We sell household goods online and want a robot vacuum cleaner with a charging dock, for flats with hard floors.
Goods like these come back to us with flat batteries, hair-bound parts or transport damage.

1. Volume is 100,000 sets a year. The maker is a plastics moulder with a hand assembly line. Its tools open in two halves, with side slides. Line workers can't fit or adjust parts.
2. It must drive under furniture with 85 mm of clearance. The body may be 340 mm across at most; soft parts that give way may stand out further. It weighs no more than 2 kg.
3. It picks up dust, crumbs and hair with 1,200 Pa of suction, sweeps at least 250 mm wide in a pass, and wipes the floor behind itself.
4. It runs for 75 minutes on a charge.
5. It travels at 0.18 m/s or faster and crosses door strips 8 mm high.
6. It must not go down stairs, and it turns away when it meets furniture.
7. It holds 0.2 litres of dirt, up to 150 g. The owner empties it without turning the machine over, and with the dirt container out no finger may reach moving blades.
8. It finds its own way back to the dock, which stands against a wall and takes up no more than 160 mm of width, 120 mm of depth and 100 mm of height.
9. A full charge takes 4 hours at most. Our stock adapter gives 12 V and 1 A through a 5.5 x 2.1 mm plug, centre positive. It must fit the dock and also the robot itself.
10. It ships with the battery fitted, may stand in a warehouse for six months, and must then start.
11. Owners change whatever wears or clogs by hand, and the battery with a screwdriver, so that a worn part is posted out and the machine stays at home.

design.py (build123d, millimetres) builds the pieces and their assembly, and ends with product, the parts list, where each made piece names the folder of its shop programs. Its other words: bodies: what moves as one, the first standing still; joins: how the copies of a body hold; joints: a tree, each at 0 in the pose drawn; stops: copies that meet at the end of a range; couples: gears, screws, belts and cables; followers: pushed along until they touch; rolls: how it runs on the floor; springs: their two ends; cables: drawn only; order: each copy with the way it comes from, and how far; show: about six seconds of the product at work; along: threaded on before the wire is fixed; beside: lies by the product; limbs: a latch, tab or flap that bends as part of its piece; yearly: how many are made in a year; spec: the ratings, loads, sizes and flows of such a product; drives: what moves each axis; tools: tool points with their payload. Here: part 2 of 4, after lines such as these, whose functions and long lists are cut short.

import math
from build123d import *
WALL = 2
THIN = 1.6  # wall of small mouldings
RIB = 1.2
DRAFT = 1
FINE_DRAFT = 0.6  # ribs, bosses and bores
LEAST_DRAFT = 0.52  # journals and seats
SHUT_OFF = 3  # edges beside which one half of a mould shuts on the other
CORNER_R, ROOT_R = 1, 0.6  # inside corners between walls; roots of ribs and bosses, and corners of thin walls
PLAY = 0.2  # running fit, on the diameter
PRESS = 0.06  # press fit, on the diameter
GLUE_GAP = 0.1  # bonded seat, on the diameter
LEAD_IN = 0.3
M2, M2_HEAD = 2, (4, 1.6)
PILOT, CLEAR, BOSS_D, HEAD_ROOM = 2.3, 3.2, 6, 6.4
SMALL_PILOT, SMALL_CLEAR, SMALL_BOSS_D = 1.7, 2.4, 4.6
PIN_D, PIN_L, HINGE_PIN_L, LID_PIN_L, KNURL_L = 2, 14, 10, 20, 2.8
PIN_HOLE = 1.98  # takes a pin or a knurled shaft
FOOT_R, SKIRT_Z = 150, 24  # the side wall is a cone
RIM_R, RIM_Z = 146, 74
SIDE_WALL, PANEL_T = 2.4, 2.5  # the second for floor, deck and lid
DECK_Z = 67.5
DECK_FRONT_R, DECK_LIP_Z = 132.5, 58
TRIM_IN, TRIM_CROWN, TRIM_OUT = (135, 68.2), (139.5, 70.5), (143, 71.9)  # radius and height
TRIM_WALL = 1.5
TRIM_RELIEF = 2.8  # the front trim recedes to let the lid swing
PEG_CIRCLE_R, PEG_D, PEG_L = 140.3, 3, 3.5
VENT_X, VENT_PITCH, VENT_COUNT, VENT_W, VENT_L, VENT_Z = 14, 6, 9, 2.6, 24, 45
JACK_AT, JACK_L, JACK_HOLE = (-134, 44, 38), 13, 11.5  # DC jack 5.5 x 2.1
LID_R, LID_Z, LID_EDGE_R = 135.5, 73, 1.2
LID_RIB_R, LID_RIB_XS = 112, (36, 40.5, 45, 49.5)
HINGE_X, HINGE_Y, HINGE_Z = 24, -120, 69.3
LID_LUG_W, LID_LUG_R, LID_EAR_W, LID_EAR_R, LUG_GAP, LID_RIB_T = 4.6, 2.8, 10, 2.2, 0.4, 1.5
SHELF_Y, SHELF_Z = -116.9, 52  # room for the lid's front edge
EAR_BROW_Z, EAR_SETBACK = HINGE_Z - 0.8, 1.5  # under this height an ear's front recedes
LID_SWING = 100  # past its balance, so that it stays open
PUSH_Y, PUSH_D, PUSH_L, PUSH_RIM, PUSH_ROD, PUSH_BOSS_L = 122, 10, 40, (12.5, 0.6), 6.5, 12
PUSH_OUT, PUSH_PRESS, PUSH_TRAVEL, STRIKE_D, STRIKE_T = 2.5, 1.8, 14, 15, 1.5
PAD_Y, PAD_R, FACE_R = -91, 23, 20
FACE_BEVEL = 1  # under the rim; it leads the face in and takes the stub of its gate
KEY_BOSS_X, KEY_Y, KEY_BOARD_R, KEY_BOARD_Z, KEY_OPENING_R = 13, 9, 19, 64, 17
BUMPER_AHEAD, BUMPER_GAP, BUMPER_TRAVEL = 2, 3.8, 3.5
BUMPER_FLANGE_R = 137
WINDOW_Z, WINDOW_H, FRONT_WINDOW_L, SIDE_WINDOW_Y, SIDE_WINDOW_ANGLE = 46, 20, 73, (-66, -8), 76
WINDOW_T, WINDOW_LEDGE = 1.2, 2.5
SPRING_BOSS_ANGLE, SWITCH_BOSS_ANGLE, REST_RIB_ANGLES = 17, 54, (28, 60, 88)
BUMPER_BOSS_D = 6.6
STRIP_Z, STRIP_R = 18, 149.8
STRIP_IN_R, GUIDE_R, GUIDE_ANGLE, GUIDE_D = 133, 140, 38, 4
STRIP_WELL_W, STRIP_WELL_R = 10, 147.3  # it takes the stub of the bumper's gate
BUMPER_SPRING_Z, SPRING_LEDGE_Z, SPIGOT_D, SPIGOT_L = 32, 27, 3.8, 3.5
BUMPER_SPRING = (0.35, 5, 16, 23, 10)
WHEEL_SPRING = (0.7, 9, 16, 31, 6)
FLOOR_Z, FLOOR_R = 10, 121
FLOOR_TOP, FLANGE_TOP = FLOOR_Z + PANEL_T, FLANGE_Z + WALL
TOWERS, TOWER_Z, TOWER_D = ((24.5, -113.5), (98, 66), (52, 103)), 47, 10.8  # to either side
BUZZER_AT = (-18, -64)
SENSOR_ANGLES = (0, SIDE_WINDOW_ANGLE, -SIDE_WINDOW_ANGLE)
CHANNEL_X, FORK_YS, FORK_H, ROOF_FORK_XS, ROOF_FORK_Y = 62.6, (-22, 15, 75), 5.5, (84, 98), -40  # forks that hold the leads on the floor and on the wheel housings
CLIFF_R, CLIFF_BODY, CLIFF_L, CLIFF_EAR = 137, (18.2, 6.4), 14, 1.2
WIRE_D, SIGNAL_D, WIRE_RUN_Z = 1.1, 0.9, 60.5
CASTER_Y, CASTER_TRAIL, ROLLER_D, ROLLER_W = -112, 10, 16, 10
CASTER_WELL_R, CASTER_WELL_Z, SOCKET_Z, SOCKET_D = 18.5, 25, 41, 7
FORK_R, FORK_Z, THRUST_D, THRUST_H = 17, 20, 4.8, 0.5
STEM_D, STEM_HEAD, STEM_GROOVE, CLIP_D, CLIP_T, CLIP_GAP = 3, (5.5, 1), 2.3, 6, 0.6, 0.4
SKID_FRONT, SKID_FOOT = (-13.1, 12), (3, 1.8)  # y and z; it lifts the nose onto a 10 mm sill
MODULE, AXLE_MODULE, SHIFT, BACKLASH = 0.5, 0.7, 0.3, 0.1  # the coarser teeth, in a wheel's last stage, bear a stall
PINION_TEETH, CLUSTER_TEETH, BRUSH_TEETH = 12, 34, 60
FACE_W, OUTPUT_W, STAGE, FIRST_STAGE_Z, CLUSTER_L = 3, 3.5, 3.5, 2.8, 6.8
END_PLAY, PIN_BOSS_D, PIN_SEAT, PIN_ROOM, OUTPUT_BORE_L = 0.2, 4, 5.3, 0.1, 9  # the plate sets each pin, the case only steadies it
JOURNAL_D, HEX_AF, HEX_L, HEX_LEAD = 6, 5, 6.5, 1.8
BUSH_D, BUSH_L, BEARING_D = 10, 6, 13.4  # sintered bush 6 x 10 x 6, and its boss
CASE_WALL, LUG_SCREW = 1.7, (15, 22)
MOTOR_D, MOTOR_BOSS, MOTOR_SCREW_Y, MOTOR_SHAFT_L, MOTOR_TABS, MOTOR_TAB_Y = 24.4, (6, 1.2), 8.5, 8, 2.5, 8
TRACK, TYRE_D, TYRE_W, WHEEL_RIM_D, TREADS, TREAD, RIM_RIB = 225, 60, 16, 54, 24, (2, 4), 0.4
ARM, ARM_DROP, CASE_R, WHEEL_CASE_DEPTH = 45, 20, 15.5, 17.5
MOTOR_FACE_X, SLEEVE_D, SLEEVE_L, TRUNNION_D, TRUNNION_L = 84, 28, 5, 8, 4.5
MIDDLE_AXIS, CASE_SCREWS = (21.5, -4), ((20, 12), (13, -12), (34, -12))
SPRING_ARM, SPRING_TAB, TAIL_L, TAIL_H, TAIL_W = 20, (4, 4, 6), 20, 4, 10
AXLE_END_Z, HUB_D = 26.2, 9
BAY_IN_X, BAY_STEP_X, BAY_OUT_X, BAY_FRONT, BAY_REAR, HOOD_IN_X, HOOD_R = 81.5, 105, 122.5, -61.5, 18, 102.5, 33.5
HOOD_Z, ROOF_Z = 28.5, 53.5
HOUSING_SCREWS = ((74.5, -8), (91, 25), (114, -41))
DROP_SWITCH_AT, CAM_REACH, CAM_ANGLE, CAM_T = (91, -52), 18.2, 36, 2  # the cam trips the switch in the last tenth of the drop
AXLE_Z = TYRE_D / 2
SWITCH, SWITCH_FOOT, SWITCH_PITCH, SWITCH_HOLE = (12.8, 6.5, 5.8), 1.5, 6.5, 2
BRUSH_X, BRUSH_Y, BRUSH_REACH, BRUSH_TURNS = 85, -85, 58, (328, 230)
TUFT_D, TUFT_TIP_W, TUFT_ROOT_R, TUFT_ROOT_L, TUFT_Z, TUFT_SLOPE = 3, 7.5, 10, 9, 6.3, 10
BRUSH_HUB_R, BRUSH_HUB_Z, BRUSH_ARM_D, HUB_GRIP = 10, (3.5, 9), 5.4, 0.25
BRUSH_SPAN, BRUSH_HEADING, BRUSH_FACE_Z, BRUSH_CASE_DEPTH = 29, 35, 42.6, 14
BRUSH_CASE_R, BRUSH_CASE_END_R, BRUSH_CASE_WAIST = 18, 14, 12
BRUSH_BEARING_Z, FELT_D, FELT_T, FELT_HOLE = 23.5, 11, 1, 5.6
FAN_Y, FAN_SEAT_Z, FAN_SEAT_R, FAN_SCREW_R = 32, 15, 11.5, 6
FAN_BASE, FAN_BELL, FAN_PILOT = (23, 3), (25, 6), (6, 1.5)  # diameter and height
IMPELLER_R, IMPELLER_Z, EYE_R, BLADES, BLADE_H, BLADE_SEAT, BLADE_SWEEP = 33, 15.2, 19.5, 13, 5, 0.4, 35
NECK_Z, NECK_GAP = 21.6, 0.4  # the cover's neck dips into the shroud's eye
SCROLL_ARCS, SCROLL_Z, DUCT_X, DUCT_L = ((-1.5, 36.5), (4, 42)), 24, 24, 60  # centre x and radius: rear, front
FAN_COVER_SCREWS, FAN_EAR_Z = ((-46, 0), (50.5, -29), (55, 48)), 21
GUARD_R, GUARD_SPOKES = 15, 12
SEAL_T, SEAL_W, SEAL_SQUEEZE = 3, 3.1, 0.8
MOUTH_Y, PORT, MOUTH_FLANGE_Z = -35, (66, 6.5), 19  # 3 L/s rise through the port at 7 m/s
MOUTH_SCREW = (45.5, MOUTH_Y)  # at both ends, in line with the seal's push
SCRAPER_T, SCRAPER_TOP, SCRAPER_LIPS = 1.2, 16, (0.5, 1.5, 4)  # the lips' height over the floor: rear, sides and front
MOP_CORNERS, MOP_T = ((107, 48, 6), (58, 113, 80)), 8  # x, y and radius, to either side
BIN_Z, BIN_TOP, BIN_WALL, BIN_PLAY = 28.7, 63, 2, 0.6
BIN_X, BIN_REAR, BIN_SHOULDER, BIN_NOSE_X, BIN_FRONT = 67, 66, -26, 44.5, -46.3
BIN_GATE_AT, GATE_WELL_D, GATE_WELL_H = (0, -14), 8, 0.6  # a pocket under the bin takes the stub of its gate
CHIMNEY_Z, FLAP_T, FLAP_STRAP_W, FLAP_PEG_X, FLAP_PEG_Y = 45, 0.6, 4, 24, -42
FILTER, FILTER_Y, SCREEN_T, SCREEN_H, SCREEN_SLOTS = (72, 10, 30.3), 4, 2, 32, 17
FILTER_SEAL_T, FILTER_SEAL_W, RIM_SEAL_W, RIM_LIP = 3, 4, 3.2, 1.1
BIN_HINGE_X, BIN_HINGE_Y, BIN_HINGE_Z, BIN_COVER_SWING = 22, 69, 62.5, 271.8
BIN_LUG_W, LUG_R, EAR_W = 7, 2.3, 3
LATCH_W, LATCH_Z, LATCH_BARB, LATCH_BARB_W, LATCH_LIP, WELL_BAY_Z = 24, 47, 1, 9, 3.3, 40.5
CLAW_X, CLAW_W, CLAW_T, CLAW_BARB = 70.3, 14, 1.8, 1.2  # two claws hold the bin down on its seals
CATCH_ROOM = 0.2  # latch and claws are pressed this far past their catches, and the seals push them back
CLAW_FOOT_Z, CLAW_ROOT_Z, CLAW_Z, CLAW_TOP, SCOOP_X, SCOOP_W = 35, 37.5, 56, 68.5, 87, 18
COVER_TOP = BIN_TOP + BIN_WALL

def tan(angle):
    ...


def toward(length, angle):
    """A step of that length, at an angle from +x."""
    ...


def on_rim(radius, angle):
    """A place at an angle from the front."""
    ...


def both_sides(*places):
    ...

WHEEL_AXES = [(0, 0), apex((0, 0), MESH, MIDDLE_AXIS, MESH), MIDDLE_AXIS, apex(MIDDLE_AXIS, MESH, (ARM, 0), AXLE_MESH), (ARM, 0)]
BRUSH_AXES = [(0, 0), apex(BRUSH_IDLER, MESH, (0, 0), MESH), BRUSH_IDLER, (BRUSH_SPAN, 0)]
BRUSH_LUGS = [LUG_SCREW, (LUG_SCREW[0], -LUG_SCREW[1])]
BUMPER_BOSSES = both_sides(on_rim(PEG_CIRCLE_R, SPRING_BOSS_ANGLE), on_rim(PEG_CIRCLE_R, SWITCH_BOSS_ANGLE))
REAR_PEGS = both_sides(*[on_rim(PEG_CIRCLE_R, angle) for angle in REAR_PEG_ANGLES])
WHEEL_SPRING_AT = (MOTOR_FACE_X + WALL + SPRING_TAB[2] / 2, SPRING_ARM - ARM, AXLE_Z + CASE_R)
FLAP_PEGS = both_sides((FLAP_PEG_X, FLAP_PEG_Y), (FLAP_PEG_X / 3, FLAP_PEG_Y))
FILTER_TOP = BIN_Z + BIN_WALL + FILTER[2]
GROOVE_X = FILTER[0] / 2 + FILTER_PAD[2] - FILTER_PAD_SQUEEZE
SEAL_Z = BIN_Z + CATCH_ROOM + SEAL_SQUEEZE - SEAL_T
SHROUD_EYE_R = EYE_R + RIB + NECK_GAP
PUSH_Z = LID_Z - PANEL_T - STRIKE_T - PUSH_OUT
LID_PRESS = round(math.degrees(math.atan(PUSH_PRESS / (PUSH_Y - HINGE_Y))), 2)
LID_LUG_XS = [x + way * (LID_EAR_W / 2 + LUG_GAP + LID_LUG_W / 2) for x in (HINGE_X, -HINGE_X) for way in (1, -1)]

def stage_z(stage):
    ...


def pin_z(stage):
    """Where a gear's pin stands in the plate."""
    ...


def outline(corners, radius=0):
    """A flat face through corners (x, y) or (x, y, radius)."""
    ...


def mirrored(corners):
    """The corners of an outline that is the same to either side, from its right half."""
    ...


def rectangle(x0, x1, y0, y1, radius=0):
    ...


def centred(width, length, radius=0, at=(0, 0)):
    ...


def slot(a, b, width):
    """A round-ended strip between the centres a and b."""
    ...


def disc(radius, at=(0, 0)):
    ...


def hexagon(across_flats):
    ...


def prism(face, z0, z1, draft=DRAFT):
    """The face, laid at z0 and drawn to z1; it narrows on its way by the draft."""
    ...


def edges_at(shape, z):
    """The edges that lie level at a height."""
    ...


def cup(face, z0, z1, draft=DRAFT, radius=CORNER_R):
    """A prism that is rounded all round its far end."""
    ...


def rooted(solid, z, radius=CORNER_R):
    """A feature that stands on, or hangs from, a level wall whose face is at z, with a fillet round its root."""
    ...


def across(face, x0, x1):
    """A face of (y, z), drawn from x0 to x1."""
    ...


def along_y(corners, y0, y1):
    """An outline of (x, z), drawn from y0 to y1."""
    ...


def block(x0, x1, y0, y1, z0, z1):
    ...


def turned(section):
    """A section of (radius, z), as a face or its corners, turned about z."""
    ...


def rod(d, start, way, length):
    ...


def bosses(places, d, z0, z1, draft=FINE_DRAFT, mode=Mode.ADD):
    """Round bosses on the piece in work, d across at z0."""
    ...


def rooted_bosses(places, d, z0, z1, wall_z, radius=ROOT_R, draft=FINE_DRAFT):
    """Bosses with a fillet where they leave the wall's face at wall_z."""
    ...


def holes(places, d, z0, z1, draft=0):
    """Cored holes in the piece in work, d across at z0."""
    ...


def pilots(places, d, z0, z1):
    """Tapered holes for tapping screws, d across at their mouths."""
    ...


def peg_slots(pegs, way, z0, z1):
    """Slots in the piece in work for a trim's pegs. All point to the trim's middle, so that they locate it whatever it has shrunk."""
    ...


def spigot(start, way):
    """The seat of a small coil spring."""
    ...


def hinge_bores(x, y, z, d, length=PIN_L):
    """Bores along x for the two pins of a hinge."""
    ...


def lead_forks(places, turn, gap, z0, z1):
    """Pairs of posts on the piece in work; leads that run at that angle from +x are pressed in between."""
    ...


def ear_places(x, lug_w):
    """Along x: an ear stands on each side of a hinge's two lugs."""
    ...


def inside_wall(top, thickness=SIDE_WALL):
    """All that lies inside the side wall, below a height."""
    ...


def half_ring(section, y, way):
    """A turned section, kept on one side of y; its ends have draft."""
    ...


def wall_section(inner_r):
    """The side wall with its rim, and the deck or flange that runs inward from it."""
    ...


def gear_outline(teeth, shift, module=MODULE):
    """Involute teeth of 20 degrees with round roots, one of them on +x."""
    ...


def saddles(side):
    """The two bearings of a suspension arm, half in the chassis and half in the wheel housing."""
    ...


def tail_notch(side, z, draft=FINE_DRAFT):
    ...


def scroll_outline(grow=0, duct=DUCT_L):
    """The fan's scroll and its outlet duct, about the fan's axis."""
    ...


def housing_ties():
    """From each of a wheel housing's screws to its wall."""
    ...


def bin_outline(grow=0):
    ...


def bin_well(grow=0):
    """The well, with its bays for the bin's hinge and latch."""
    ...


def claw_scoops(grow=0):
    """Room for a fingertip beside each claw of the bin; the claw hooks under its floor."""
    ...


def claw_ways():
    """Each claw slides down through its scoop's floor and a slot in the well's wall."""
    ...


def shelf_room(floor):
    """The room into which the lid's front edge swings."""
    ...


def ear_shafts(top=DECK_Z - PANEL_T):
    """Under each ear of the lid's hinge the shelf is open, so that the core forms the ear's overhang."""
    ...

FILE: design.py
def make_upper_shell():
    under = DECK_Z - PANEL_T
    towers = both_sides(*TOWERS)
    ear_front, ear_top, ear_rear = HINGE_Y - LID_EAR_R, HINGE_Z + LID_EAR_R, HINGE_Y + 6
    with BuildPart() as shell:
        add(half_ring(wall_section(DECK_FRONT_R - 1), 0, 1))
        add(prism(disc(DECK_FRONT_R), under, DECK_Z, 0))
        lip_r = DECK_FRONT_R - THIN
        lip = [(lip_r - WALL, DECK_Z), (lip_r - WALL, under), (lip_r, under, CORNER_R), (lip_r + 0.1, DECK_LIP_Z), (DECK_FRONT_R - 0.1, DECK_LIP_Z), (DECK_FRONT_R, under), (DECK_FRONT_R, DECK_Z)]
        add(turned(lip) & prism(rectangle(-FOOT_R, FOOT_R, -FOOT_R, 0), under, DECK_LIP_Z))
        add(prism(disc(DECK_FRONT_R), under, SHELF_Z - WALL, FINE_DRAFT) & rooted(cup(rectangle(-FOOT_R / 2, FOOT_R / 2, -FOOT_R, SHELF_Y + WALL), under, SHELF_Z - WALL, DRAFT, CORNER_R + WALL), under))
        add(shelf_room(SHELF_Z), mode=Mode.SUBTRACT)

        # bin well, open over the mouth and the fan
        add([rooted(room, under) for room in (*bin_well(WALL), *claw_scoops(WALL))])
        add([*bin_well(), *claw_scoops(), *claw_ways()], mode=Mode.SUBTRACT)
        add(prism(centred(PORT[0] + 2 * SEAL_W + 2, PORT[1] + 2 * SEAL_W + 2, 3, (0, MOUTH_Y)), BIN_Z - WALL, BIN_Z, 0), mode=Mode.SUBTRACT)
        holes([(0, FAN_Y)], 2 * (EYE_R + SEAL_W + 1), BIN_Z - WALL, BIN_Z)
        holes([BIN_GATE_AT], GATE_WELL_D, BIN_Z, BIN_Z - GATE_WELL_H, 45)

        # hinge ears, which take no press fit, and the seat of the push latch
        add(ear_shafts(), mode=Mode.SUBTRACT)
        ear = outline([(ear_front + EAR_SETBACK, under), (ear_rear, under), (ear_rear, DECK_Z), (HINGE_Y + LID_EAR_R, ear_top, 2), (ear_front + 0.05, ear_top, LID_EAR_R), (ear_front, EAR_BROW_Z)])
        for x, _ in both_sides((HINGE_X, 0)):
            add(across(ear, x - LID_EAR_W, x + LID_EAR_W) & prism(centred(LID_EAR_W, 20, at=(x, HINGE_Y)), under, RIM_Z, FINE_DRAFT))
        add(hinge_bores(HINGE_X, HINGE_Y, HINGE_Z, PIN_D + PLAY), mode=Mode.SUBTRACT)
        rooted_bosses([(0, PUSH_Y)], PUSH_D + 2 * WALL, under, PUSH_Z - PUSH_BOSS_L, under)
        holes([(0, PUSH_Y)], STRIKE_D + 2, DECK_Z, PUSH_Z, DRAFT)
        holes([(0, PUSH_Y)], PUSH_D, PUSH_Z, PUSH_Z - PUSH_BOSS_L)

        # seat of the key pad
        with Locations((0, PAD_Y)):
            add(turned([(KEY_OPENING_R, KEY_BOARD_Z), (KEY_OPENING_R + THIN, KEY_BOARD_Z), (KEY_OPENING_R + THIN, under), (KEY_OPENING_R, under)]))
            add(turned([(PAD_R - 3.1, DECK_Z), (PAD_R - 1.9, DECK_Z), (PAD_R - 2, DECK_Z + 1), (PAD_R - 3, DECK_Z + 1)]))
        holes([(0, PAD_Y)], 2 * KEY_OPENING_R, under, DECK_Z)

        # bosses, the trim's slots, vents and the jack's hole
        rooted_bosses(towers, BOSS_D + 0.4, under, TOWER_Z, under)
        pilots(towers, PILOT, TOWER_Z, under)
        peg_slots(REAR_PEGS, 1, under, DECK_Z)
        holes([(BUZZER_AT[0] + dx, BUZZER_AT[1] + dy) for dx, dy in (toward(4.5, angle) for angle in range(0, 360, 60))], 3, under, DECK_Z)
        for x, _ in both_sides(*[(VENT_X + k * VENT_PITCH, 0) for k in range(VENT_COUNT)]):
            vent = slot((x, VENT_Z - VENT_L / 2), (x, VENT_Z + VENT_L / 2), VENT_W)
            add(Solid.extrude(Plane.XZ.offset(-FOOT_R) * vent, (0, -25, 0)) - inside_wall(under - 2, SIDE_WALL + 1), mode=Mode.SUBTRACT)
        add(rod(JACK_HOLE, JACK_AT, (-1, 0, 0), 20), mode=Mode.SUBTRACT)
    return shell.part


def lid_grooves():
    """The lid is thinner over each ear of its hinge."""
    half = LID_EAR_W / 2 + LUG_GAP - 0.1
    return [prism(rectangle(x - half, x + half, HINGE_Y - 6, HINGE_Y + 4.5), LID_Z - PANEL_T, LID_Z - RIB, 2) for x, _ in both_sides((HINGE_X, 0))]


def lid_turned(angle):
    return Pos(0, HINGE_Y, HINGE_Z) * Rot(angle, 0, 0) * Pos(0, -HINGE_Y, -HINGE_Z)


def under_pressed_lid(z):
    """All of the lid that would lie under a height when it is pressed to work its latch."""
    return lid_turned(LID_PRESS) * block(-FOOT_R, FOOT_R, -FOOT_R, FOOT_R, 0, z)


def make_lid():
    under, lug_z = LID_Z - PANEL_T, HINGE_Z - LID_LUG_R
    ring = [(LID_RIB_R - RIB / 2, under), (LID_RIB_R - RIB / 2 + 0.06, DECK_Z), (LID_RIB_R + RIB / 2 - 0.06, DECK_Z), (LID_RIB_R + RIB / 2, under)]
    lug = outline([(HINGE_Y - LID_LUG_R, lug_z, LID_LUG_R - 0.05), (HINGE_Y + LID_LUG_R, lug_z, LID_LUG_R - 0.05), (HINGE_Y + LID_LUG_R + 0.1, under), (HINGE_Y - LID_LUG_R - 0.1, under)])
    shelf_wall = lid_turned(-LID_SWING) * across(outline([(SHELF_Y, DECK_Z), (SHELF_Y - 30 * tan(DRAFT), DECK_Z - 30), (SHELF_Y + 10, DECK_Z - 30), (SHELF_Y + 10, DECK_Z)]), -FOOT_R, FOOT_R)
    with BuildPart() as lid:
        add(turned([(0, under), (LID_R, under), (LID_R - 0.05, LID_Z, LID_EDGE_R), (0, LID_Z)]))
        add(lid_grooves(), mode=Mode.SUBTRACT)

        # a press or a load on the lid bears on the deck and the bin through these ribs
        add((turned(ring) & prism(rectangle(-FOOT_R, FOOT_R, PAD_Y - 10, FOOT_R), under, DECK_Z)) - under_pressed_lid(DECK_Z))
        for x, _ in both_sides((BIN_X - 12, 0)):
            add(prism(slot((x, BIN_SHOULDER + 10), (x, BIN_REAR - 14), RIB), under, COVER_TOP, FINE_DRAFT) - under_pressed_lid(COVER_TOP + 0.2))

        # lugs, each with a rib to the rear and a gusset to the front, which stops the open lid on the shelf's wall
        for x in LID_LUG_XS:
            add(across(lug, x - LID_LUG_W, x + LID_LUG_W) & prism(centred(LID_LUG_W, 20, at=(x, HINGE_Y)), under, lug_z - 1, FINE_DRAFT))
            rib = mirrored([(LID_LUG_W / 2 - LEAD_IN, HINGE_Y), (LID_RIB_T / 2, PAD_Y - 6), (LID_RIB_T / 2, BIN_FRONT - 10)])
            add(prism(Pos(x, 0) * outline(rib), under, DECK_Z + 0.7, FINE_DRAFT))
            add(prism(slot((x, HINGE_Y), (x, 1.5 - math.sqrt(LID_R**2 - x**2)), LID_RIB_T), under, lug_z + 0.3, FINE_DRAFT) - shelf_wall)
        for x, _ in both_sides(*[(x, 0) for x in LID_RIB_XS]):  # these carry a push on the open lid past the key pad's hole
            add(prism(slot((x, HINGE_Y + 3), (x, BIN_FRONT - 10), LID_RIB_T), under, DECK_Z + 0.7, FINE_DRAFT))
        holes([(0, PAD_Y)], 2 * PAD_R + 0.8, DECK_Z, LID_Z)
        add(hinge_bores(HINGE_X, HINGE_Y, HINGE_Z, PIN_HOLE, LID_PIN_L), mode=Mode.SUBTRACT)
    return lid.part


def trim_section(drop=0, reach=0):
    """All that lies under the copper trim's crown, lowered by drop."""
    (inner, low), crown, (outer, high) = TRIM_IN, TRIM_CROWN, TRIM_OUT
    foot = DECK_Z - reach
    with BuildSketch() as section:
        with BuildLine():
            ThreePointArc((inner, low - drop), (crown[0], crown[1] - drop), (outer - drop, high - 1.2 * drop))
            Polyline((outer - drop, high - 1.2 * drop), (outer - drop + 0.1, foot), (inner, foot), (inner, low - drop))
        make_face()
    return section.face()


def make_trim(end, way, pegs, relief=0):
    with BuildPart() as trim:
        add(half_ring(trim_section(), end, way))
        add(turned(trim_section(TRIM_WALL, 2)), mode=Mode.SUBTRACT)
        if relief:
            holes([(0, -relief)], 2 * TRIM_IN[0], DECK_Z - 1, RIM_Z)
        add([prism(disc(PEG_D / 2 + 0.5, peg), TRIM_OUT[1], DECK_Z) & turned(trim_section(TRIM_WALL / 2, 2)) for peg in pegs])
        bosses(pegs, PEG_D, DECK_Z, DECK_Z - PEG_L, 0)
        chamfer(trim.edges().group_by(Axis.Z)[0], LEAD_IN)
    return trim.part


def make_rear_trim():
    return make_trim(-0.4, 1, REAR_PEGS)


def make_front_trim():
    return make_trim(BUMPER_AHEAD - BUMPER_GAP, -1, BUMPER_BOSSES, TRIM_RELIEF)


def make_bezel():
    seat = LID_Z - WALL - DECK_Z
    top = seat + WALL + 0.3
    with BuildPart() as bezel:
        add(turned([(PAD_R - 1.8, 0), (PAD_R, 0), (PAD_R - 0.1, top, 1.2), (FACE_R + 0.15, top, 0.6), (FACE_R + 0.1, seat), (FACE_R - 1.5, seat), (FACE_R - 1.5, seat - RIB), (PAD_R - 1.85, seat - RIB)]))
    return bezel.part


def make_key_face():
    """Two touch keys, power and home, lie under it."""
    foot = KEY_BOARD_Z - (LID_Z - WALL)
    with BuildPart() as face:
        add(turned([(0, 0), (FACE_R - FACE_BEVEL, 0), (FACE_R, FACE_BEVEL), (FACE_R - 0.05, WALL, 0.3), (0, WALL)]))
        bosses(both_sides((KEY_BOSS_X, 0)), SMALL_BOSS_D, 0, foot)
        pilots(both_sides((KEY_BOSS_X, 0)), SMALL_PILOT, foot, 0)
    return face.part


# Bumper

def window_cutter(side, grow=0):
    """A window's outline, drawn through the side wall the way that its slide moves: side 0 is the front."""
    near, far = SIDE_WINDOW_Y if side else (-FRONT_WINDOW_L / 2, FRONT_WINDOW_L / 2)
    shape = slot((near + WINDOW_H / 2, WINDOW_Z), (far - WINDOW_H / 2, WINDOW_Z), WINDOW_H + 2 * grow)
    if side:
        return across(shape, side * (FOOT_R - 25), side * (FOOT_R + 30))
    return Solid.extrude(Plane.XZ.offset(FOOT_R - 25) * shape, (0, -55, 0))

def make_bumper():
    under = DECK_Z - PANEL_T
    rest_z = FLANGE_TOP + 0.1
    with BuildPart() as bumper:
        add(half_ring(wall_section(BUMPER_FLANGE_R), BUMPER_AHEAD - BUMPER_GAP + 0.05, -1))
        for side in (0, 1, -1):
            add(window_cutter(side, 0.1) - inside_wall(RIM_Z, WINDOW_T), mode=Mode.SUBTRACT)
            add(window_cutter(side, -WINDOW_LEDGE), mode=Mode.SUBTRACT)

        # ribs that ride on the chassis flange, and ribs that tie the bosses to the wall
        rib = prism(rectangle(-0.9, 0.9, -FOOT_R, 0.4 - PEG_CIRCLE_R), under, rest_z, FINE_DRAFT) & inside_wall(RIM_Z, SIDE_WALL / 2)
        add([Rot(0, 0, way * angle) * rib for angle in (*REST_RIB_ANGLES, SPRING_BOSS_ANGLE, SWITCH_BOSS_ANGLE) for way in (1, -1)])
        bosses(BUMPER_BOSSES, BUMPER_BOSS_D - 0.05, under, SKIRT_Z)
        peg_slots(BUMPER_BOSSES, -1, DECK_Z, DECK_Z - PEG_L - 0.3)
        holes(BUMPER_BOSSES, PEG_D - 0.3, DECK_Z - PEG_L, WINDOW_Z, FINE_DRAFT)
        pilots(BUMPER_BOSSES, PILOT, SKIRT_Z, WINDOW_Z - THIN)
        for x, y in BUMPER_BOSSES[:2]:
            add(rod(BUMPER_SPRING[1] + 0.4, (x, y + PILOT / 2 + 0.2, BUMPER_SPRING_Z), (0, 1, 0), (BUMPER_BOSS_D - PILOT) / 2 - 0.2))
            add(spigot((x, y + BUMPER_BOSS_D / 2, BUMPER_SPRING_Z), (0, 1, 0)))
    return bumper.part


def make_window(side):
    with BuildPart() as window:
        add(window_cutter(side) & inside_wall(RIM_Z, 0))
        add(inside_wall(RIM_Z, WINDOW_T), mode=Mode.SUBTRACT)
    return window.part


def make_front_window():
    return make_window(0)


def make_right_window():
    return make_window(1)


def make_left_window():
    return make_window(-1)


def strip_well():
    return prism(rectangle(-STRIP_WELL_W / 2, STRIP_WELL_W / 2, -FOOT_R - 2, -STRIP_WELL_R, 1), SKIRT_Z, SKIRT_Z - GATE_WELL_H, 5)


def make_bumper_strip():
    under = SKIRT_Z - WALL
    section = [(STRIP_IN_R, under), (STRIP_R - 2.6, under), (STRIP_R - 2.4, STRIP_Z), (STRIP_R - 0.8, STRIP_Z, 0.8), (STRIP_R, SKIRT_Z), (STRIP_IN_R, SKIRT_Z)]
    with BuildPart() as strip:
        add(turned(section) & prism(rectangle(-FOOT_R, FOOT_R, -FOOT_R, BUMPER_AHEAD - BUMPER_GAP), SKIRT_Z, STRIP_Z))
        holes(BUMPER_BOSSES, CLEAR, under, SKIRT_Z)
        add(strip_well(), mode=Mode.SUBTRACT)
        for x, y in both_sides(on_rim(GUIDE_R, GUIDE_ANGLE)):  # the slots' play lets the bumper yaw
            y += BUMPER_AHEAD
            add(prism(rectangle(x - GUIDE_D / 2 - 0.3, x + GUIDE_D / 2 + 0.3, y - GUIDE_D / 2 - BUMPER_TRAVEL, y + GUIDE_D / 2, 1.5), under, SKIRT_Z, 0), mode=Mode.SUBTRACT)
        with Locations([Rot(0, 0, angle) for angle in SENSOR_ANGLES]):
            add(prism(rectangle(-12, 12, -CLIFF_R - 6.4, 5 - STRIP_IN_R, 2), under, SKIRT_Z, 0), mode=Mode.SUBTRACT)
    return strip.part


# Gears and gear cases

def make_pinion():
    with BuildPart() as pinion:
        add(prism(gear_outline(PINION_TEETH, SHIFT), 0, FACE_W + 2 * LEAD_IN, 0))
        holes([(0, 0)], PIN_HOLE, 0, FACE_W + 2 * LEAD_IN)
    return pinion.part


def toothed_wheel(teeth, width, hub_r, module=MODULE):
    """A gear on the piece in work, thinned to a web between hub and rim."""
    add(prism(gear_outline(teeth, -SHIFT, module), 0, width, 0))
    rim_r = module * (teeth / 2 - 4.4)
    add(turned([(hub_r, 0), (rim_r, 0), (rim_r - 0.2, width - THIN), (hub_r + 0.2, width - THIN)]), mode=Mode.SUBTRACT)


def make_cluster_gear(pinion_module=MODULE):
    with BuildPart() as gear:
        toothed_wheel(CLUSTER_TEETH, FACE_W, PIN_BOSS_D / 2 + 0.6)
        add(prism(gear_outline(PINION_TEETH, SHIFT, pinion_module), FACE_W, CLUSTER_L, 0))
        holes([(0, 0)], PIN_D + PLAY, 0, CLUSTER_L)
    return gear.part


def make_last_cluster_gear():
    return make_cluster_gear(AXLE_MODULE)


def make_output_gear(teeth, module, shoulder):
    """The last gear, moulded with its shaft, which ends in a hexagon."""
    with BuildPart() as gear:
        toothed_wheel(teeth, OUTPUT_W, JOURNAL_D / 2, module)
        bosses([(0, 0)], JOURNAL_D + 0.02, OUTPUT_W, shoulder, LEAST_DRAFT)
        add(prism(hexagon(HEX_AF), shoulder, shoulder + HEX_L, 0))
        chamfer(gear.edges().group_by(Axis.Z)[-1], LEAD_IN)
        holes([(0, 0)], PIN_D + PLAY, 0, OUTPUT_BORE_L)
        pilots([(0, 0)], SMALL_PILOT, shoulder + HEX_L, OUTPUT_BORE_L + 1.4)
    return gear.part


def make_axle_gear():
    return make_output_gear(CLUSTER_TEETH, AXLE_MODULE, AXLE_END_Z - stage_z(3))


def make_brush_gear():
    return make_output_gear(BRUSH_TEETH, MODULE, BRUSH_BEARING_Z + FELT_T - stage_z(2))


def hex_socket(across_flats, mouth, floor):
    """It takes an output gear's hexagon; the first part tapers to lead it in."""
    lead = math.copysign(HEX_LEAD, floor - mouth)
    return prism(hexagon(across_flats), mouth, floor, 0) + prism(hexagon(across_flats), mouth + lead, mouth, -10)


def motor_plate(shape, axes, depth, gaps=()):
    """The side of a gear case that carries the motor and the gears' pins; its lip laps into the case."""
    add(prism(shape(0), 0, WALL))
    lip = prism(shape(CASE_WALL + 0.1), WALL, WALL + 1.5, 2) - prism(shape(CASE_WALL + 1.2), WALL, WALL + 1.5, -2)
    add(lip.cut(*[prism(disc(SMALL_BOSS_D / 2 + 0.4, gap), 0, depth, 0) for gap in gaps]) if gaps else lip)
    for stage, axis in enumerate(axes[1:]):
        bosses([axis], PIN_BOSS_D + 0.3, WALL, stage_z(stage) - END_PLAY, DRAFT)
        holes([axis], PIN_HOLE, pin_z(stage), stage_z(stage))
    holes([(0, 0)], MOTOR_BOSS[0] + 0.1, 0, WALL)
    holes([(0, MOTOR_SCREW_Y), (0, -MOTOR_SCREW_Y)], M2 + 0.3, 0, WALL)


def gear_case(shape, axes, depth, bearing_end):
    """The deep side of a gear case, with the far ends of the pins and the seat of the output's bush."""
    add(cup(shape(0), WALL, depth + WALL, FINE_DRAFT, CORNER_R + CASE_WALL))
    add(cup(shape(CASE_WALL), WALL, depth, FINE_DRAFT), mode=Mode.SUBTRACT)
    for stage, axis in enumerate(axes[1:-1]):
        bosses([axis], PIN_BOSS_D + 0.2, depth, stage_z(stage) + CLUSTER_L + END_PLAY)
        holes([axis], PIN_D + PIN_ROOM, stage_z(stage), pin_z(stage) + PIN_L + 0.1)
    thrust_face = stage_z(len(axes) - 2) + OUTPUT_W + END_PLAY
    bosses(axes[-1:], JOURNAL_D + 4, depth, thrust_face)
    rooted_bosses(axes[-1:], BEARING_D, depth + WALL, bearing_end, depth + WALL)
    holes(axes[-1:], JOURNAL_D + 0.8, thrust_face, bearing_end, FINE_DRAFT)
    holes(axes[-1:], BUSH_D + 0.01, bearing_end, bearing_end - BUSH_L, LEAST_DRAFT)  # tight toward its floor


# Wheel modules

def arm_outline(inset):
    return slot((0, 0), (ARM, 0), 2 * (CASE_R - inset))


def make_wheel_plate():
    with BuildPart() as plate:
        motor_plate(arm_outline, WHEEL_AXES, WHEEL_CASE_DEPTH, CASE_SCREWS)
        bore_r, collar = MOTOR_D / 2 + 0.2, BAY_IN_X + LEAD_IN - MOTOR_FACE_X
        root = [(bore_r, 0, CORNER_R), (bore_r - WALL, 0), (bore_r, WALL / 2)]
        add(turned([*root, (CASE_R - 0.4, 0), (CASE_R - 0.5, collar), (SLEEVE_D / 2, collar), (SLEEVE_D / 2, -SLEEVE_L), (bore_r + 0.1, -SLEEVE_L)]))  # the arm swings on this sleeve
        holes(CASE_SCREWS, SMALL_CLEAR, 0, WALL)
    return plate.part


def make_wheel_case():
    back = WHEEL_CASE_DEPTH + WALL
    tab_l, tab_h, tab_w = SPRING_TAB
    with BuildPart() as case:
        gear_case(arm_outline, WHEEL_AXES, WHEEL_CASE_DEPTH, AXLE_END_Z - END_PLAY)
        bosses(CASE_SCREWS, SMALL_BOSS_D + 0.3, WHEEL_CASE_DEPTH, WALL)
        pilots(CASE_SCREWS, SMALL_PILOT, WALL, WHEEL_CASE_DEPTH - 1)
        for way in (1, -1):  # a seat for the spring and a cam for the drop switch on each edge, so that one case serves left and right
            add(prism(centred(tab_l, tab_h + 1, 0.5, (SPRING_ARM, way * (CASE_R + (tab_h - 1) / 2))), WALL, WALL + tab_w, FINE_DRAFT))
            add(prism(slot(*[toward(r, 180 - way * CAM_ANGLE) for r in (CASE_R - 0.5, CAM_REACH)], CAM_T), WALL, WALL + TAIL_W, FINE_DRAFT))
        add(prism(rectangle(-TAIL_L, 1 - CASE_R, -TAIL_H / 2, TAIL_H / 2), WALL, WALL + TAIL_W, FINE_DRAFT))  # limits the drop
        bosses([(0, 0)], TRUNNION_D + 3, back, BAY_STEP_X - LEAD_IN - MOTOR_FACE_X)
        bosses([(0, 0)], TRUNNION_D, back, back + TRUNNION_L, 0)
        holes([(0, 0)], TRUNNION_D - 3.2, back + TRUNNION_L, back, DRAFT)
    return case.part


def wheel_offset():
    """From the motor's face to the wheel's inner side."""
    return (TRACK - TYRE_W) / 2 - MOTOR_FACE_X


def make_wheel():
    hub_z = AXLE_END_Z - wheel_offset()
    web_z = hub_z + HEX_L
    with BuildPart() as wheel:
        bosses([(0, 0)], WHEEL_RIM_D, 0, TYRE_W)
        with PolarLocations(WHEEL_RIM_D / 2, TREADS):  # ribs that bite into the tyre
            add(prism(centred(2 * RIM_RIB + 0.2, RIB), 0, TYRE_W - 1, FINE_DRAFT))
        add([cup(disc(WHEEL_RIM_D / 2 - THIN), 0, web_z), cup(disc(WHEEL_RIM_D / 2 - WALL), TYRE_W, web_z + THIN, 10)], mode=Mode.SUBTRACT)
        with PolarLocations(0, 6):
            add(rooted(prism(rectangle(HUB_D / 2 - 0.5, WHEEL_RIM_D / 2 - 1, -RIB / 2, RIB / 2), web_z, hub_z + 1, FINE_DRAFT), web_z, ROOT_R))
        bosses([(0, 0)], HUB_D, web_z, hub_z)
        add(hex_socket(HEX_AF + 0.05, hub_z, web_z), mode=Mode.SUBTRACT)
        holes([(0, 0)], SMALL_CLEAR, web_z, TYRE_W)
    return wheel.part


def make_tyre():
    """Stretched over the rim."""
    depth, width = TREAD
    with BuildPart() as tyre:
        r = TYRE_D / 2
        add(turned([(0, 0), (r - 0.15, 0, 0.6), (r, TYRE_W / 2), (r - 0.15, TYRE_W, 0.6), (0, TYRE_W)]))
        holes([(0, 0)], WHEEL_RIM_D - 1.2, 0, TYRE_W, FINE_DRAFT)
        gap = rectangle(TYRE_D / 2 - depth, TYRE_D, -width / 2, width / 2)
        with PolarLocations(0, TREADS, 180 / TREADS):  # straight across, so that the edge of a door strip sinks in
            add(prism(gap, 0, TYRE_W / 2, FINE_DRAFT) + prism(gap, TYRE_W, TYRE_W / 2, FINE_DRAFT), mode=Mode.SUBTRACT)
    return tyre.part


def housing_rooms(grow=0):
    """The inside of a wheel housing: hood over the wheel, box over the gear case, and spring tower."""
    g, radius = grow, CORNER_R + grow / 2
    x, y, z = WHEEL_SPRING_AT
    top = z + WHEEL_SPRING[2]
    hood = rod(2 * (HOOD_R + g), (0, 0, HOOD_Z), (1, 0, 0), FOOT_R) & prism(rectangle(HOOD_IN_X - g, BAY_OUT_X + g, -2 * HOOD_R, 2 * HOOD_R), AXLE_Z, RIM_Z, FINE_DRAFT)
    hood = hood.fillet(radius, [edge for edge in hood.edges() if edge not in edges_at(hood, AXLE_Z) and edge.geom_type != GeomType.LINE])
    box = cup(rectangle(BAY_IN_X - g, BAY_STEP_X + g, BAY_FRONT - g, BAY_REAR + g, radius + 0.4), AXLE_Z, ROOF_Z + g, FINE_DRAFT, radius)
    return [hood, box, prism(disc(6.9 + g, (x, y)), ROOF_Z - 1 + g, top + g, 10)]


def tail_stop_z():
    turn = math.radians(ARM_DROP)
    return AXLE_Z + TAIL_L * math.sin(turn) + TAIL_H / 2 * math.cos(turn)


def make_right_wheel_housing():
    x, y, z = WHEEL_SPRING_AT
    top = z + WHEEL_SPRING[2]
    switch_l, _, switch_t = SWITCH
    with BuildPart() as housing:
        add(housing_rooms(WALL))
        add([prism(slot((sx, sy), (sx + dx, sy + dy), BOSS_D + 0.6), AXLE_Z, AXLE_Z + WALL, 0) for (sx, sy), (dx, dy) in zip(HOUSING_SCREWS, housing_ties())])
        add(housing_rooms(), mode=Mode.SUBTRACT)
        holes(HOUSING_SCREWS, CLEAR, AXLE_Z, AXLE_Z + WALL)
        add([*saddles(1), tail_notch(1, tail_stop_z(), SHUT_OFF)], mode=Mode.SUBTRACT)
        bosses([(x, y)], WHEEL_SPRING[1] - 2, top, top - SPIGOT_L, 5)
        holes([(x, y)], 3.6, top + WALL, top - WALL, 3)
        add(prism(rectangle(BAY_IN_X - 0.5, x + 1, -2 - THIN, -2), ROOF_Z, z, FINE_DRAFT))  # the arm's upper stop
        add(prism(centred(switch_t + 2 * RIB, switch_l + 2 * RIB, 1, DROP_SWITCH_AT), ROOF_Z, ROOF_Z - 3, 0))
        add(prism(centred(switch_t + GLUE_GAP, switch_l + GLUE_GAP, at=DROP_SWITCH_AT), ROOF_Z, ROOF_Z - 3, 0), mode=Mode.SUBTRACT)
        add(prism(centred(3, switch_l - 1, 0.5, DROP_SWITCH_AT), ROOF_Z, ROOF_Z + WALL, 0), mode=Mode.SUBTRACT)
        lead_forks([(fork_x, ROOF_FORK_Y) for fork_x in ROOF_FORK_XS], 0, 2 * SIGNAL_D + 0.1, ROOF_Z + WALL, ROOF_Z + WALL + FORK_H)
    return housing.part


def make_left_wheel_housing():
    with BuildPart() as housing:
        add(mirror(make_right_wheel_housing(), Plane.YZ, mode=Mode.PRIVATE))
    return housing.part


# Side brushes

def brush_case_outline(inset):
    end_r, r = BRUSH_CASE_END_R - inset, BRUSH_CASE_R - inset
    lean = math.degrees(math.acos((end_r - r) / BRUSH_CASE_WAIST))
    (ex, ey), (wx, wy) = toward(end_r, lean), toward(r, lean)
    with BuildSketch() as shape:
        with BuildLine():
            ThreePointArc((ex, -ey), (-end_r, 0), (ex, ey))
            ThreePointArc((BRUSH_SPAN, r), (BRUSH_SPAN + r, 0), (BRUSH_SPAN, -r))
            for way in (1, -1):
                Line((ex, way * ey), (BRUSH_CASE_WAIST + wx, way * wy))
                RadiusArc((BRUSH_CASE_WAIST + wx, way * wy), (BRUSH_CASE_WAIST, way * r), way * r)
                Line((BRUSH_CASE_WAIST, way * r), (BRUSH_SPAN, way * r))
        make_face()
    return shape.face()


def brush_case_lugs(z):
    half = BOSS_D / 2 + 0.4
    for x, y in BRUSH_LUGS:
        root, tip = math.copysign(BRUSH_CASE_R - 1, y), y + math.copysign(half, y)
        add(prism(outline([(x - half, root), (x + half, root), (x + half, tip, half - 0.1), (x - half, tip, half - 0.1)]), z, z + WALL, 0))
    holes(BRUSH_LUGS, CLEAR, z, z + WALL)


def make_brush_plate():
    with BuildPart() as plate:
        motor_plate(brush_case_outline, BRUSH_AXES, BRUSH_CASE_DEPTH)
        brush_case_lugs(0)
    return plate.part


def make_brush_case():
    with BuildPart() as case:
        gear_case(brush_case_outline, BRUSH_AXES, BRUSH_CASE_DEPTH, BRUSH_BEARING_Z)
        brush_case_lugs(WALL)
    return case.part


def make_felt_washer():
    with BuildPart() as washer:
        add(prism(disc(FELT_D / 2) - disc(FELT_HOLE / 2), 0, FELT_T, 0))
    return washer.part


def tuft_places():
    return [Rot(0, 0, turn) * Pos(TUFT_ROOT_R, 0, TUFT_Z) * Rot(0, TUFT_SLOPE, 0) for turn in (0, 120, 240)]


def make_brush_hub():
    low, high = BRUSH_HUB_Z
    top = BRUSH_FACE_Z - BRUSH_BEARING_Z - FELT_T
    with BuildPart() as hub:
        add(turned([(0, low), (BRUSH_HUB_R - 0.1, low, 1), (BRUSH_HUB_R, TUFT_Z), (BRUSH_HUB_R - 0.1, high, 1), (HUB_D / 2, high), (HUB_D / 2 - 0.15, top), (0, top)]))
        add([place * rod(BRUSH_ARM_D, (-2, 0, 0), (1, 0, 0), TUFT_ROOT_L + 1) for place in tuft_places()])
        add([place * rod(TUFT_D, (0, 0, 0), (1, 0, 0), TUFT_ROOT_L) for place in tuft_places()], mode=Mode.SUBTRACT)
        holes([(0, 0)], 2 * BRUSH_HUB_R - 5, low, high - WALL, 5)
        holes([(0, 0)], HEX_AF, high - WALL, top - HEX_L - WALL, 5)
        add(hex_socket(HEX_AF - HUB_GRIP, top, top - HEX_L - 0.1), mode=Mode.SUBTRACT)
    return hub.part


def make_tuft():
    """A bundle of nylon bristles, fused at the root, that fans out; the floor bends its tips up by 3 mm."""
    length, pitch = BRUSH_REACH - TUFT_ROOT_R, TUFT_D / 5
    bent = length * tan(TUFT_SLOPE) - TUFT_Z + 0.8
    roots = [((k - (count - 1) / 2) * pitch, row * pitch * 0.9) for row, count in ((-1, 4), (0, 5), (1, 4)) for k in range(count)]
    with BuildPart() as tuft:
        add(rod(TUFT_D, (0, 0, 0), (1, 0, 0), TUFT_ROOT_L))
        spread = TUFT_TIP_W / TUFT_D
        add([rod(0.52, (TUFT_ROOT_L - 0.5, y, z), (length - TUFT_ROOT_L, y * spread * 0.8, bent), length - TUFT_ROOT_L + 0.5) for y, z in roots])
    return tuft.part


# Caster

def make_caster_fork():
    axle_z, inner = ROLLER_D / 2, ROLLER_W / 2 + LEAD_IN
    cheek = outline([(SKID_FRONT[0] - 0.2, FORK_Z), (*SKID_FRONT, 2), (*SKID_FOOT, 5), (CASTER_TRAIL + 3.8, SKID_FOOT[1], 5), (CASTER_TRAIL + 4.8, FORK_Z)])
    with BuildPart() as fork:
        bosses([(0, 0)], 2 * FORK_R, FORK_Z, FORK_Z + WALL, DRAFT)
        rooted_bosses([(0, 0)], SOCKET_D, FORK_Z + WALL, CASTER_WELL_Z - THRUST_H, FORK_Z + WALL, CORNER_R, DRAFT)
        bosses([(0, 0)], THRUST_D, CASTER_WELL_Z - THRUST_H, CASTER_WELL_Z, DRAFT)  # a small thrust face, so that it swivels lightly
        holes([(0, 0)], STEM_D - PRESS, FORK_Z, CASTER_WELL_Z)
        for way in (1, -1):
            plate = across(cheek, -FORK_R, FORK_R) & prism(centred(WALL + 0.2, 4 * FORK_R, at=(way * (inner + WALL / 2 - 0.1), 0)), FORK_Z, 0, FINE_DRAFT)
            add(rooted(plate, FORK_Z) & prism(disc(FORK_R), FORK_Z, 0))
        add(rod(PIN_HOLE, (-FORK_R, CASTER_TRAIL, axle_z), (1, 0, 0), 2 * FORK_R), mode=Mode.SUBTRACT)
    return fork.part


def make_caster_roller():
    r, half, bore = ROLLER_D / 2, ROLLER_W / 2, (PIN_D + PLAY) / 2
    with BuildPart() as roller:
        side = [(bore, half), (bore + THIN, half), (bore + THIN + 0.2, 1, 0.5), (r - 2.4, 1, 0.5), (r - 2.2, half), (r - 0.35, half, 1)]
        add(turned([*side, (r, 0, 25), *[(x, -z, *rest) for x, z, *rest in reversed(side)]]))
    return roller.part


def stem_groove_z():
    return SOCKET_Z - FORK_Z + CLIP_GAP


def make_caster_stem():
    r, groove, (head_d, head_h) = STEM_D / 2, stem_groove_z(), STEM_HEAD
    end = groove + CLIP_T + 2
    with BuildPart() as stem:
        add(turned([(0, -head_h), (head_d / 2, -head_h, 0.4), (head_d / 2, 0), (r, 0), (r, groove), (STEM_GROOVE / 2, groove), (STEM_GROOVE / 2, groove + CLIP_T + 0.05), (r, groove + CLIP_T + 0.05), (r, end - LEAD_IN), (r - LEAD_IN, end), (0, end)]))
    return stem.part


# Fan and suction mouth

def bell_top():
    return FAN_SEAT_Z + FAN_BASE[1] + 0.5 + FAN_BELL[1]


def blade_outline():
    """One backward-curved blade."""
    places = [(SHROUD_EYE_R + 1.6, 0), ((SHROUD_EYE_R + IMPELLER_R) / 2 + 0.5, -0.6 * BLADE_SWEEP), (IMPELLER_R - 1, -BLADE_SWEEP)]
    with BuildSketch() as blade:
        SlotArc(Edge.make_three_point_arc(*[(*toward(r, angle), 0) for r, angle in places]), RIB)
    return blade.face()


def make_impeller():
    bore_r, cap, back = (FAN_BELL[0] + GLUE_GAP / 2) / 2, bell_top(), IMPELLER_Z + RIB
    with BuildPart() as impeller:
        add(turned([(0, cap), (bore_r, cap, ROOT_R), (bore_r, cap - 3), (bore_r + 0.2, IMPELLER_Z), (IMPELLER_R, IMPELLER_Z), (IMPELLER_R, back), (bore_r + RIB + 0.3, back, 1), (bore_r + RIB, cap + RIB, ROOT_R + RIB), (0, cap + RIB)]))
        with PolarLocations(0, BLADES):
            add(prism(blade_outline(), back, back + BLADE_H + BLADE_SEAT, 1.2))
    return impeller.part


def make_impeller_shroud():
    with BuildPart() as shroud:
        add(turned([(SHROUD_EYE_R, 0, 0.3), (IMPELLER_R + 0.5, 0), (IMPELLER_R + 0.5, RIB), (SHROUD_EYE_R, RIB)]))
        with PolarLocations(0, BLADES):  # the blades are located and welded in these grooves
            add(prism(blade_outline(), 0, BLADE_SEAT, 0), mode=Mode.SUBTRACT)
    return shroud.part


def fan_cover_room():
    return prism(scroll_outline(WALL + 0.1, DUCT_L + 3), FAN_EAR_Z, SCROLL_Z, SHUT_OFF)


def make_fan_cover():
    top, land_r = SCROLL_Z + WALL, EYE_R + SEAL_W + 0.3
    with BuildPart() as cover:
        add(prism(scroll_outline(WALL + THIN + 0.1), FAN_EAR_Z, top))
        for x, y in FAN_COVER_SCREWS:
            inward = (x - math.copysign(4, x), y) if y >= 0 else (x * 0.9, y * 0.9)
            add(prism(slot((x, y), inward, BOSS_D + 0.6), FAN_EAR_Z, FAN_EAR_Z + WALL, 0))
        add(fan_cover_room(), mode=Mode.SUBTRACT)
        holes(FAN_COVER_SCREWS, CLEAR, FAN_EAR_Z, top)
        holes([(0, 0)], 2 * EYE_R, SCROLL_Z, top)
        add(turned([(EYE_R, SCROLL_Z), (EYE_R + 0.1, NECK_Z), (EYE_R + RIB - 0.05, NECK_Z), (EYE_R + RIB, SCROLL_Z)]))
        add(prism(disc(land_r) - disc(EYE_R), top, SEAL_Z, 0))
        add(prism(disc(GUARD_R + RIB) - disc(GUARD_R), SCROLL_Z, top, 0))  # with the bin out, ring and spokes keep fingers from the blades
        with PolarLocations((GUARD_R + RIB + EYE_R) / 2, GUARD_SPOKES):
            add(prism(centred(EYE_R - GUARD_R, RIB), SCROLL_Z, top, 0))
    return cover.part


def make_fan_seal():
    with BuildPart() as seal:
        add(prism(disc(EYE_R + SEAL_W) - disc(EYE_R), 0, SEAL_T, 0))
    return seal.part


def make_mouth_seal():
    with BuildPart() as seal:
        add(prism(centred(PORT[0] + 2 * SEAL_W, PORT[1] + 2 * SEAL_W, SEAL_W) - centred(*PORT, 1), 0, SEAL_T, 0))
    return seal.part


def mouth_outline(grow=0, at=(0, 0)):
    """The outside of the mouth, at its ears."""
    wall = SEAL_W - 0.3 + grow
    return centred(PORT[0] + 2 * wall, PORT[1] + 2 * wall, wall, at)


def make_suction_mouth():
    screws = both_sides((MOUTH_SCREW[0], MOUTH_SCREW[1] - MOUTH_Y))
    with BuildPart() as mouth:
        add([prism(mouth_outline(), MOUTH_FLANGE_Z, z, FINE_DRAFT) for z in (SEAL_Z, FLOOR_Z)])
        add([prism(slot((x, y), (math.copysign(PORT[0] / 2, x), y), PORT[1]), MOUTH_FLANGE_Z, MOUTH_FLANGE_Z + WALL, 0) for x, y in screws])
        add(prism(centred(*PORT, 1), SEAL_Z, FLOOR_Z, -FINE_DRAFT), mode=Mode.SUBTRACT)
        holes(screws, CLEAR, MOUTH_FLANGE_Z, SEAL_Z)
    return mouth.part


def scraper_seat():
    return prism(mouth_outline(), SCRAPER_TOP, FLOOR_Z, FINE_DRAFT)


def make_scraper():
    """A soft collar whose four lips make the air run along the floor; slits at the corners let each fold over a sill."""
    (rear, side, front), half = SCRAPER_LIPS, PORT[0] / 2
    with BuildPart() as scraper:
        add(prism(mouth_outline(SCRAPER_T), SCRAPER_TOP, rear, FINE_DRAFT))
        add(scraper_seat(), mode=Mode.SUBTRACT)
        add(prism(mouth_outline((FLOOR_Z - SCRAPER_TOP) * tan(FINE_DRAFT)), FLOOR_Z, 0, -FINE_DRAFT), mode=Mode.SUBTRACT)  # the lips taper
        add(prism(rectangle(-half, half, -2 * PORT[1], 0), 0, front), mode=Mode.SUBTRACT)
        for x, _ in both_sides((half, 0)):
            add(prism(centred(RIB + 0.2, 4 * PORT[1], at=(x - math.copysign(RIB / 2, x), 0)), 0, FLOOR_Z - 1, FINE_DRAFT), mode=Mode.SUBTRACT)
            add(block(*sorted((x, 2 * x)), -2 * PORT[1], 2 * PORT[1], 0, side), mode=Mode.SUBTRACT)
    return scraper.part


def make_mop_pad():
    with BuildPart() as pad:
        add(prism(outline(mirrored(MOP_CORNERS)), 0, MOP_T, 0))
    return pad.part


# Dust bin

def claw_corners():
    """A claw as x and z: foot, square barb, the pad that a finger presses inward, and its root on the bin's wall."""
    outer, barb_z = CLAW_X + CLAW_T + 0.2, CLAW_Z - CATCH_ROOM
    barb = [(outer, barb_z - 4), (outer + CLAW_BARB, barb_z - 0.6), (outer + CLAW_BARB, barb_z), (outer, barb_z)]
    pad = [(outer - 0.15, CLAW_TOP, 0.6), (CLAW_X + 0.35, CLAW_TOP, 0.6)]
    root = [(CLAW_X, CLAW_ROOT_Z, 1), (BIN_X + 0.3, CLAW_ROOT_Z, 1), (BIN_X, BIN_TOP), (BIN_X - 0.6, BIN_TOP)]
    return [(BIN_X - 1.6, CLAW_FOOT_Z), (CLAW_X + CLAW_T, CLAW_FOOT_Z, 2), *barb, *pad, *root]


def claw_band(corners, side):
    """An outline of (x, z), as wide as a claw, with draft both ways from the bin's rim."""
    band = prism(centred(2 * FOOT_R, CLAW_W), BIN_TOP, BIN_Z, SHUT_OFF) + prism(centred(2 * FOOT_R, CLAW_W), BIN_TOP, RIM_Z, FINE_DRAFT)
    return Rot(0, 0, 90 - side * 90) * (along_y(corners, -CLAW_W, CLAW_W) & band)


def bin_tub(inset=0):
    return cup(bin_outline(-inset), BIN_TOP, BIN_Z + inset, DRAFT, CORNER_R + BIN_WALL - inset)

def make_bin():
    floor = BIN_Z + BIN_WALL
    front, rear = FILTER_Y - FILTER[1] / 2 - SCREEN_T - 0.1, FILTER_Y + FILTER[1] / 2 + 0.1
    ear = outline([(BIN_REAR - 1, BIN_HINGE_Z - LUG_R), (BIN_HINGE_Y + LUG_R, BIN_HINGE_Z - LUG_R, LUG_R - 0.05), (BIN_HINGE_Y + LUG_R - 0.05, BIN_HINGE_Z + LUG_R, LUG_R - 0.1), (BIN_HINGE_Y - LUG_R + 0.05, BIN_HINGE_Z + LUG_R, 1.5), (BIN_HINGE_Y - LUG_R, BIN_TOP), (BIN_REAR - 1, BIN_TOP)])
    with BuildPart() as tub:
        add(bin_tub())
        add(bin_tub(BIN_WALL), mode=Mode.SUBTRACT)
        add(prism(bin_outline(-RIM_LIP), BIN_TOP, FILTER_TOP), mode=Mode.SUBTRACT)  # the cover's seal bears on this ledge

        # inlet chimney, with sockets for the flap
        add(rooted(prism(centred(PORT[0] + 2 * THIN, PORT[1] + 2 * THIN, 2.5, (0, MOUTH_Y)), floor, CHIMNEY_Z, FINE_DRAFT), floor))
        add([prism(rectangle(x - 2.4, x + 2.4, BIN_FRONT + 1.2, MOUTH_Y - PORT[1] / 2 - 0.5), floor, CHIMNEY_Z, FINE_DRAFT) for x, _ in FLAP_PEGS])
        holes(FLAP_PEGS, PIN_D + 0.05, CHIMNEY_Z, floor, FINE_DRAFT)
        add(prism(centred(*PORT, 1, (0, MOUTH_Y)), BIN_Z, CHIMNEY_Z, FINE_DRAFT), mode=Mode.SUBTRACT)

        # clean chamber behind the screen and the filter
        lip_x, wall_x = FILTER[0] / 2 - 2.5, GROOVE_X + BIN_WALL
        partition = [(wall_x, BIN_REAR - 1.1), (GROOVE_X, BIN_REAR - 1.1), (GROOVE_X, rear + BIN_WALL, CORNER_R + 0.2), (lip_x, rear + BIN_WALL), (lip_x, front - BIN_WALL), (wall_x, front - BIN_WALL, BIN_WALL)]
        for side in (1, -1):
            wall = prism(outline([(side * x, *rest) for x, *rest in partition][::side]), floor, FILTER_TOP, FINE_DRAFT)
            add(rooted(wall, floor) & bin_tub(BIN_WALL / 2))
        upright = tub.edges().filter_by(GeomType.LINE).filter_by(lambda edge: abs(edge.tangent_at().Z) > 0.9)
        fillet(upright.filter_by_position(Axis.Y, BIN_REAR - 2 * BIN_WALL, BIN_REAR - BIN_WALL).filter_by_position(Axis.X, -wall_x, wall_x), 0.8)  # against the rear wall
        add(prism(rectangle(-GROOVE_X, GROOVE_X, front, rear, ROOT_R), floor, FILTER_TOP, -FINE_DRAFT), mode=Mode.SUBTRACT)
        holes([(0, FAN_Y)], 2 * EYE_R - 2, BIN_Z, floor)

        # hinge ears and the latch's barb
        add([across(ear, x - EAR_W / 2, x + EAR_W / 2) for x in ear_places(BIN_HINGE_X, BIN_LUG_W)])
        add(hinge_bores(BIN_HINGE_X, BIN_HINGE_Y, BIN_HINGE_Z, PIN_HOLE), mode=Mode.SUBTRACT)
        barb = [(BIN_FRONT + 0.8, BIN_TOP), (BIN_FRONT, BIN_TOP), (BIN_FRONT - LEAD_IN - LATCH_BARB, LATCH_Z + 0.8), (BIN_FRONT - LEAD_IN - LATCH_BARB, LATCH_Z), (BIN_FRONT + 0.8, LATCH_Z)]
        add(across(outline(barb), -LATCH_BARB_W, LATCH_BARB_W) & prism(centred(LATCH_BARB_W, 2 * FOOT_R), BIN_TOP, BIN_Z, SHUT_OFF))
        add([claw_band(claw_corners(), side) for side in (1, -1)])
    return tub.part


def latch_face():
    """The outer face of the cover's latch, down to the tip of its lip: y and z."""
    y, knee = BIN_FRONT - LEAD_IN - RIB - 0.1, LATCH_Z - 1.7
    return [(y, BIN_TOP), (y - 0.2, knee), (y - 0.2 - LATCH_LIP, knee - LATCH_LIP)]
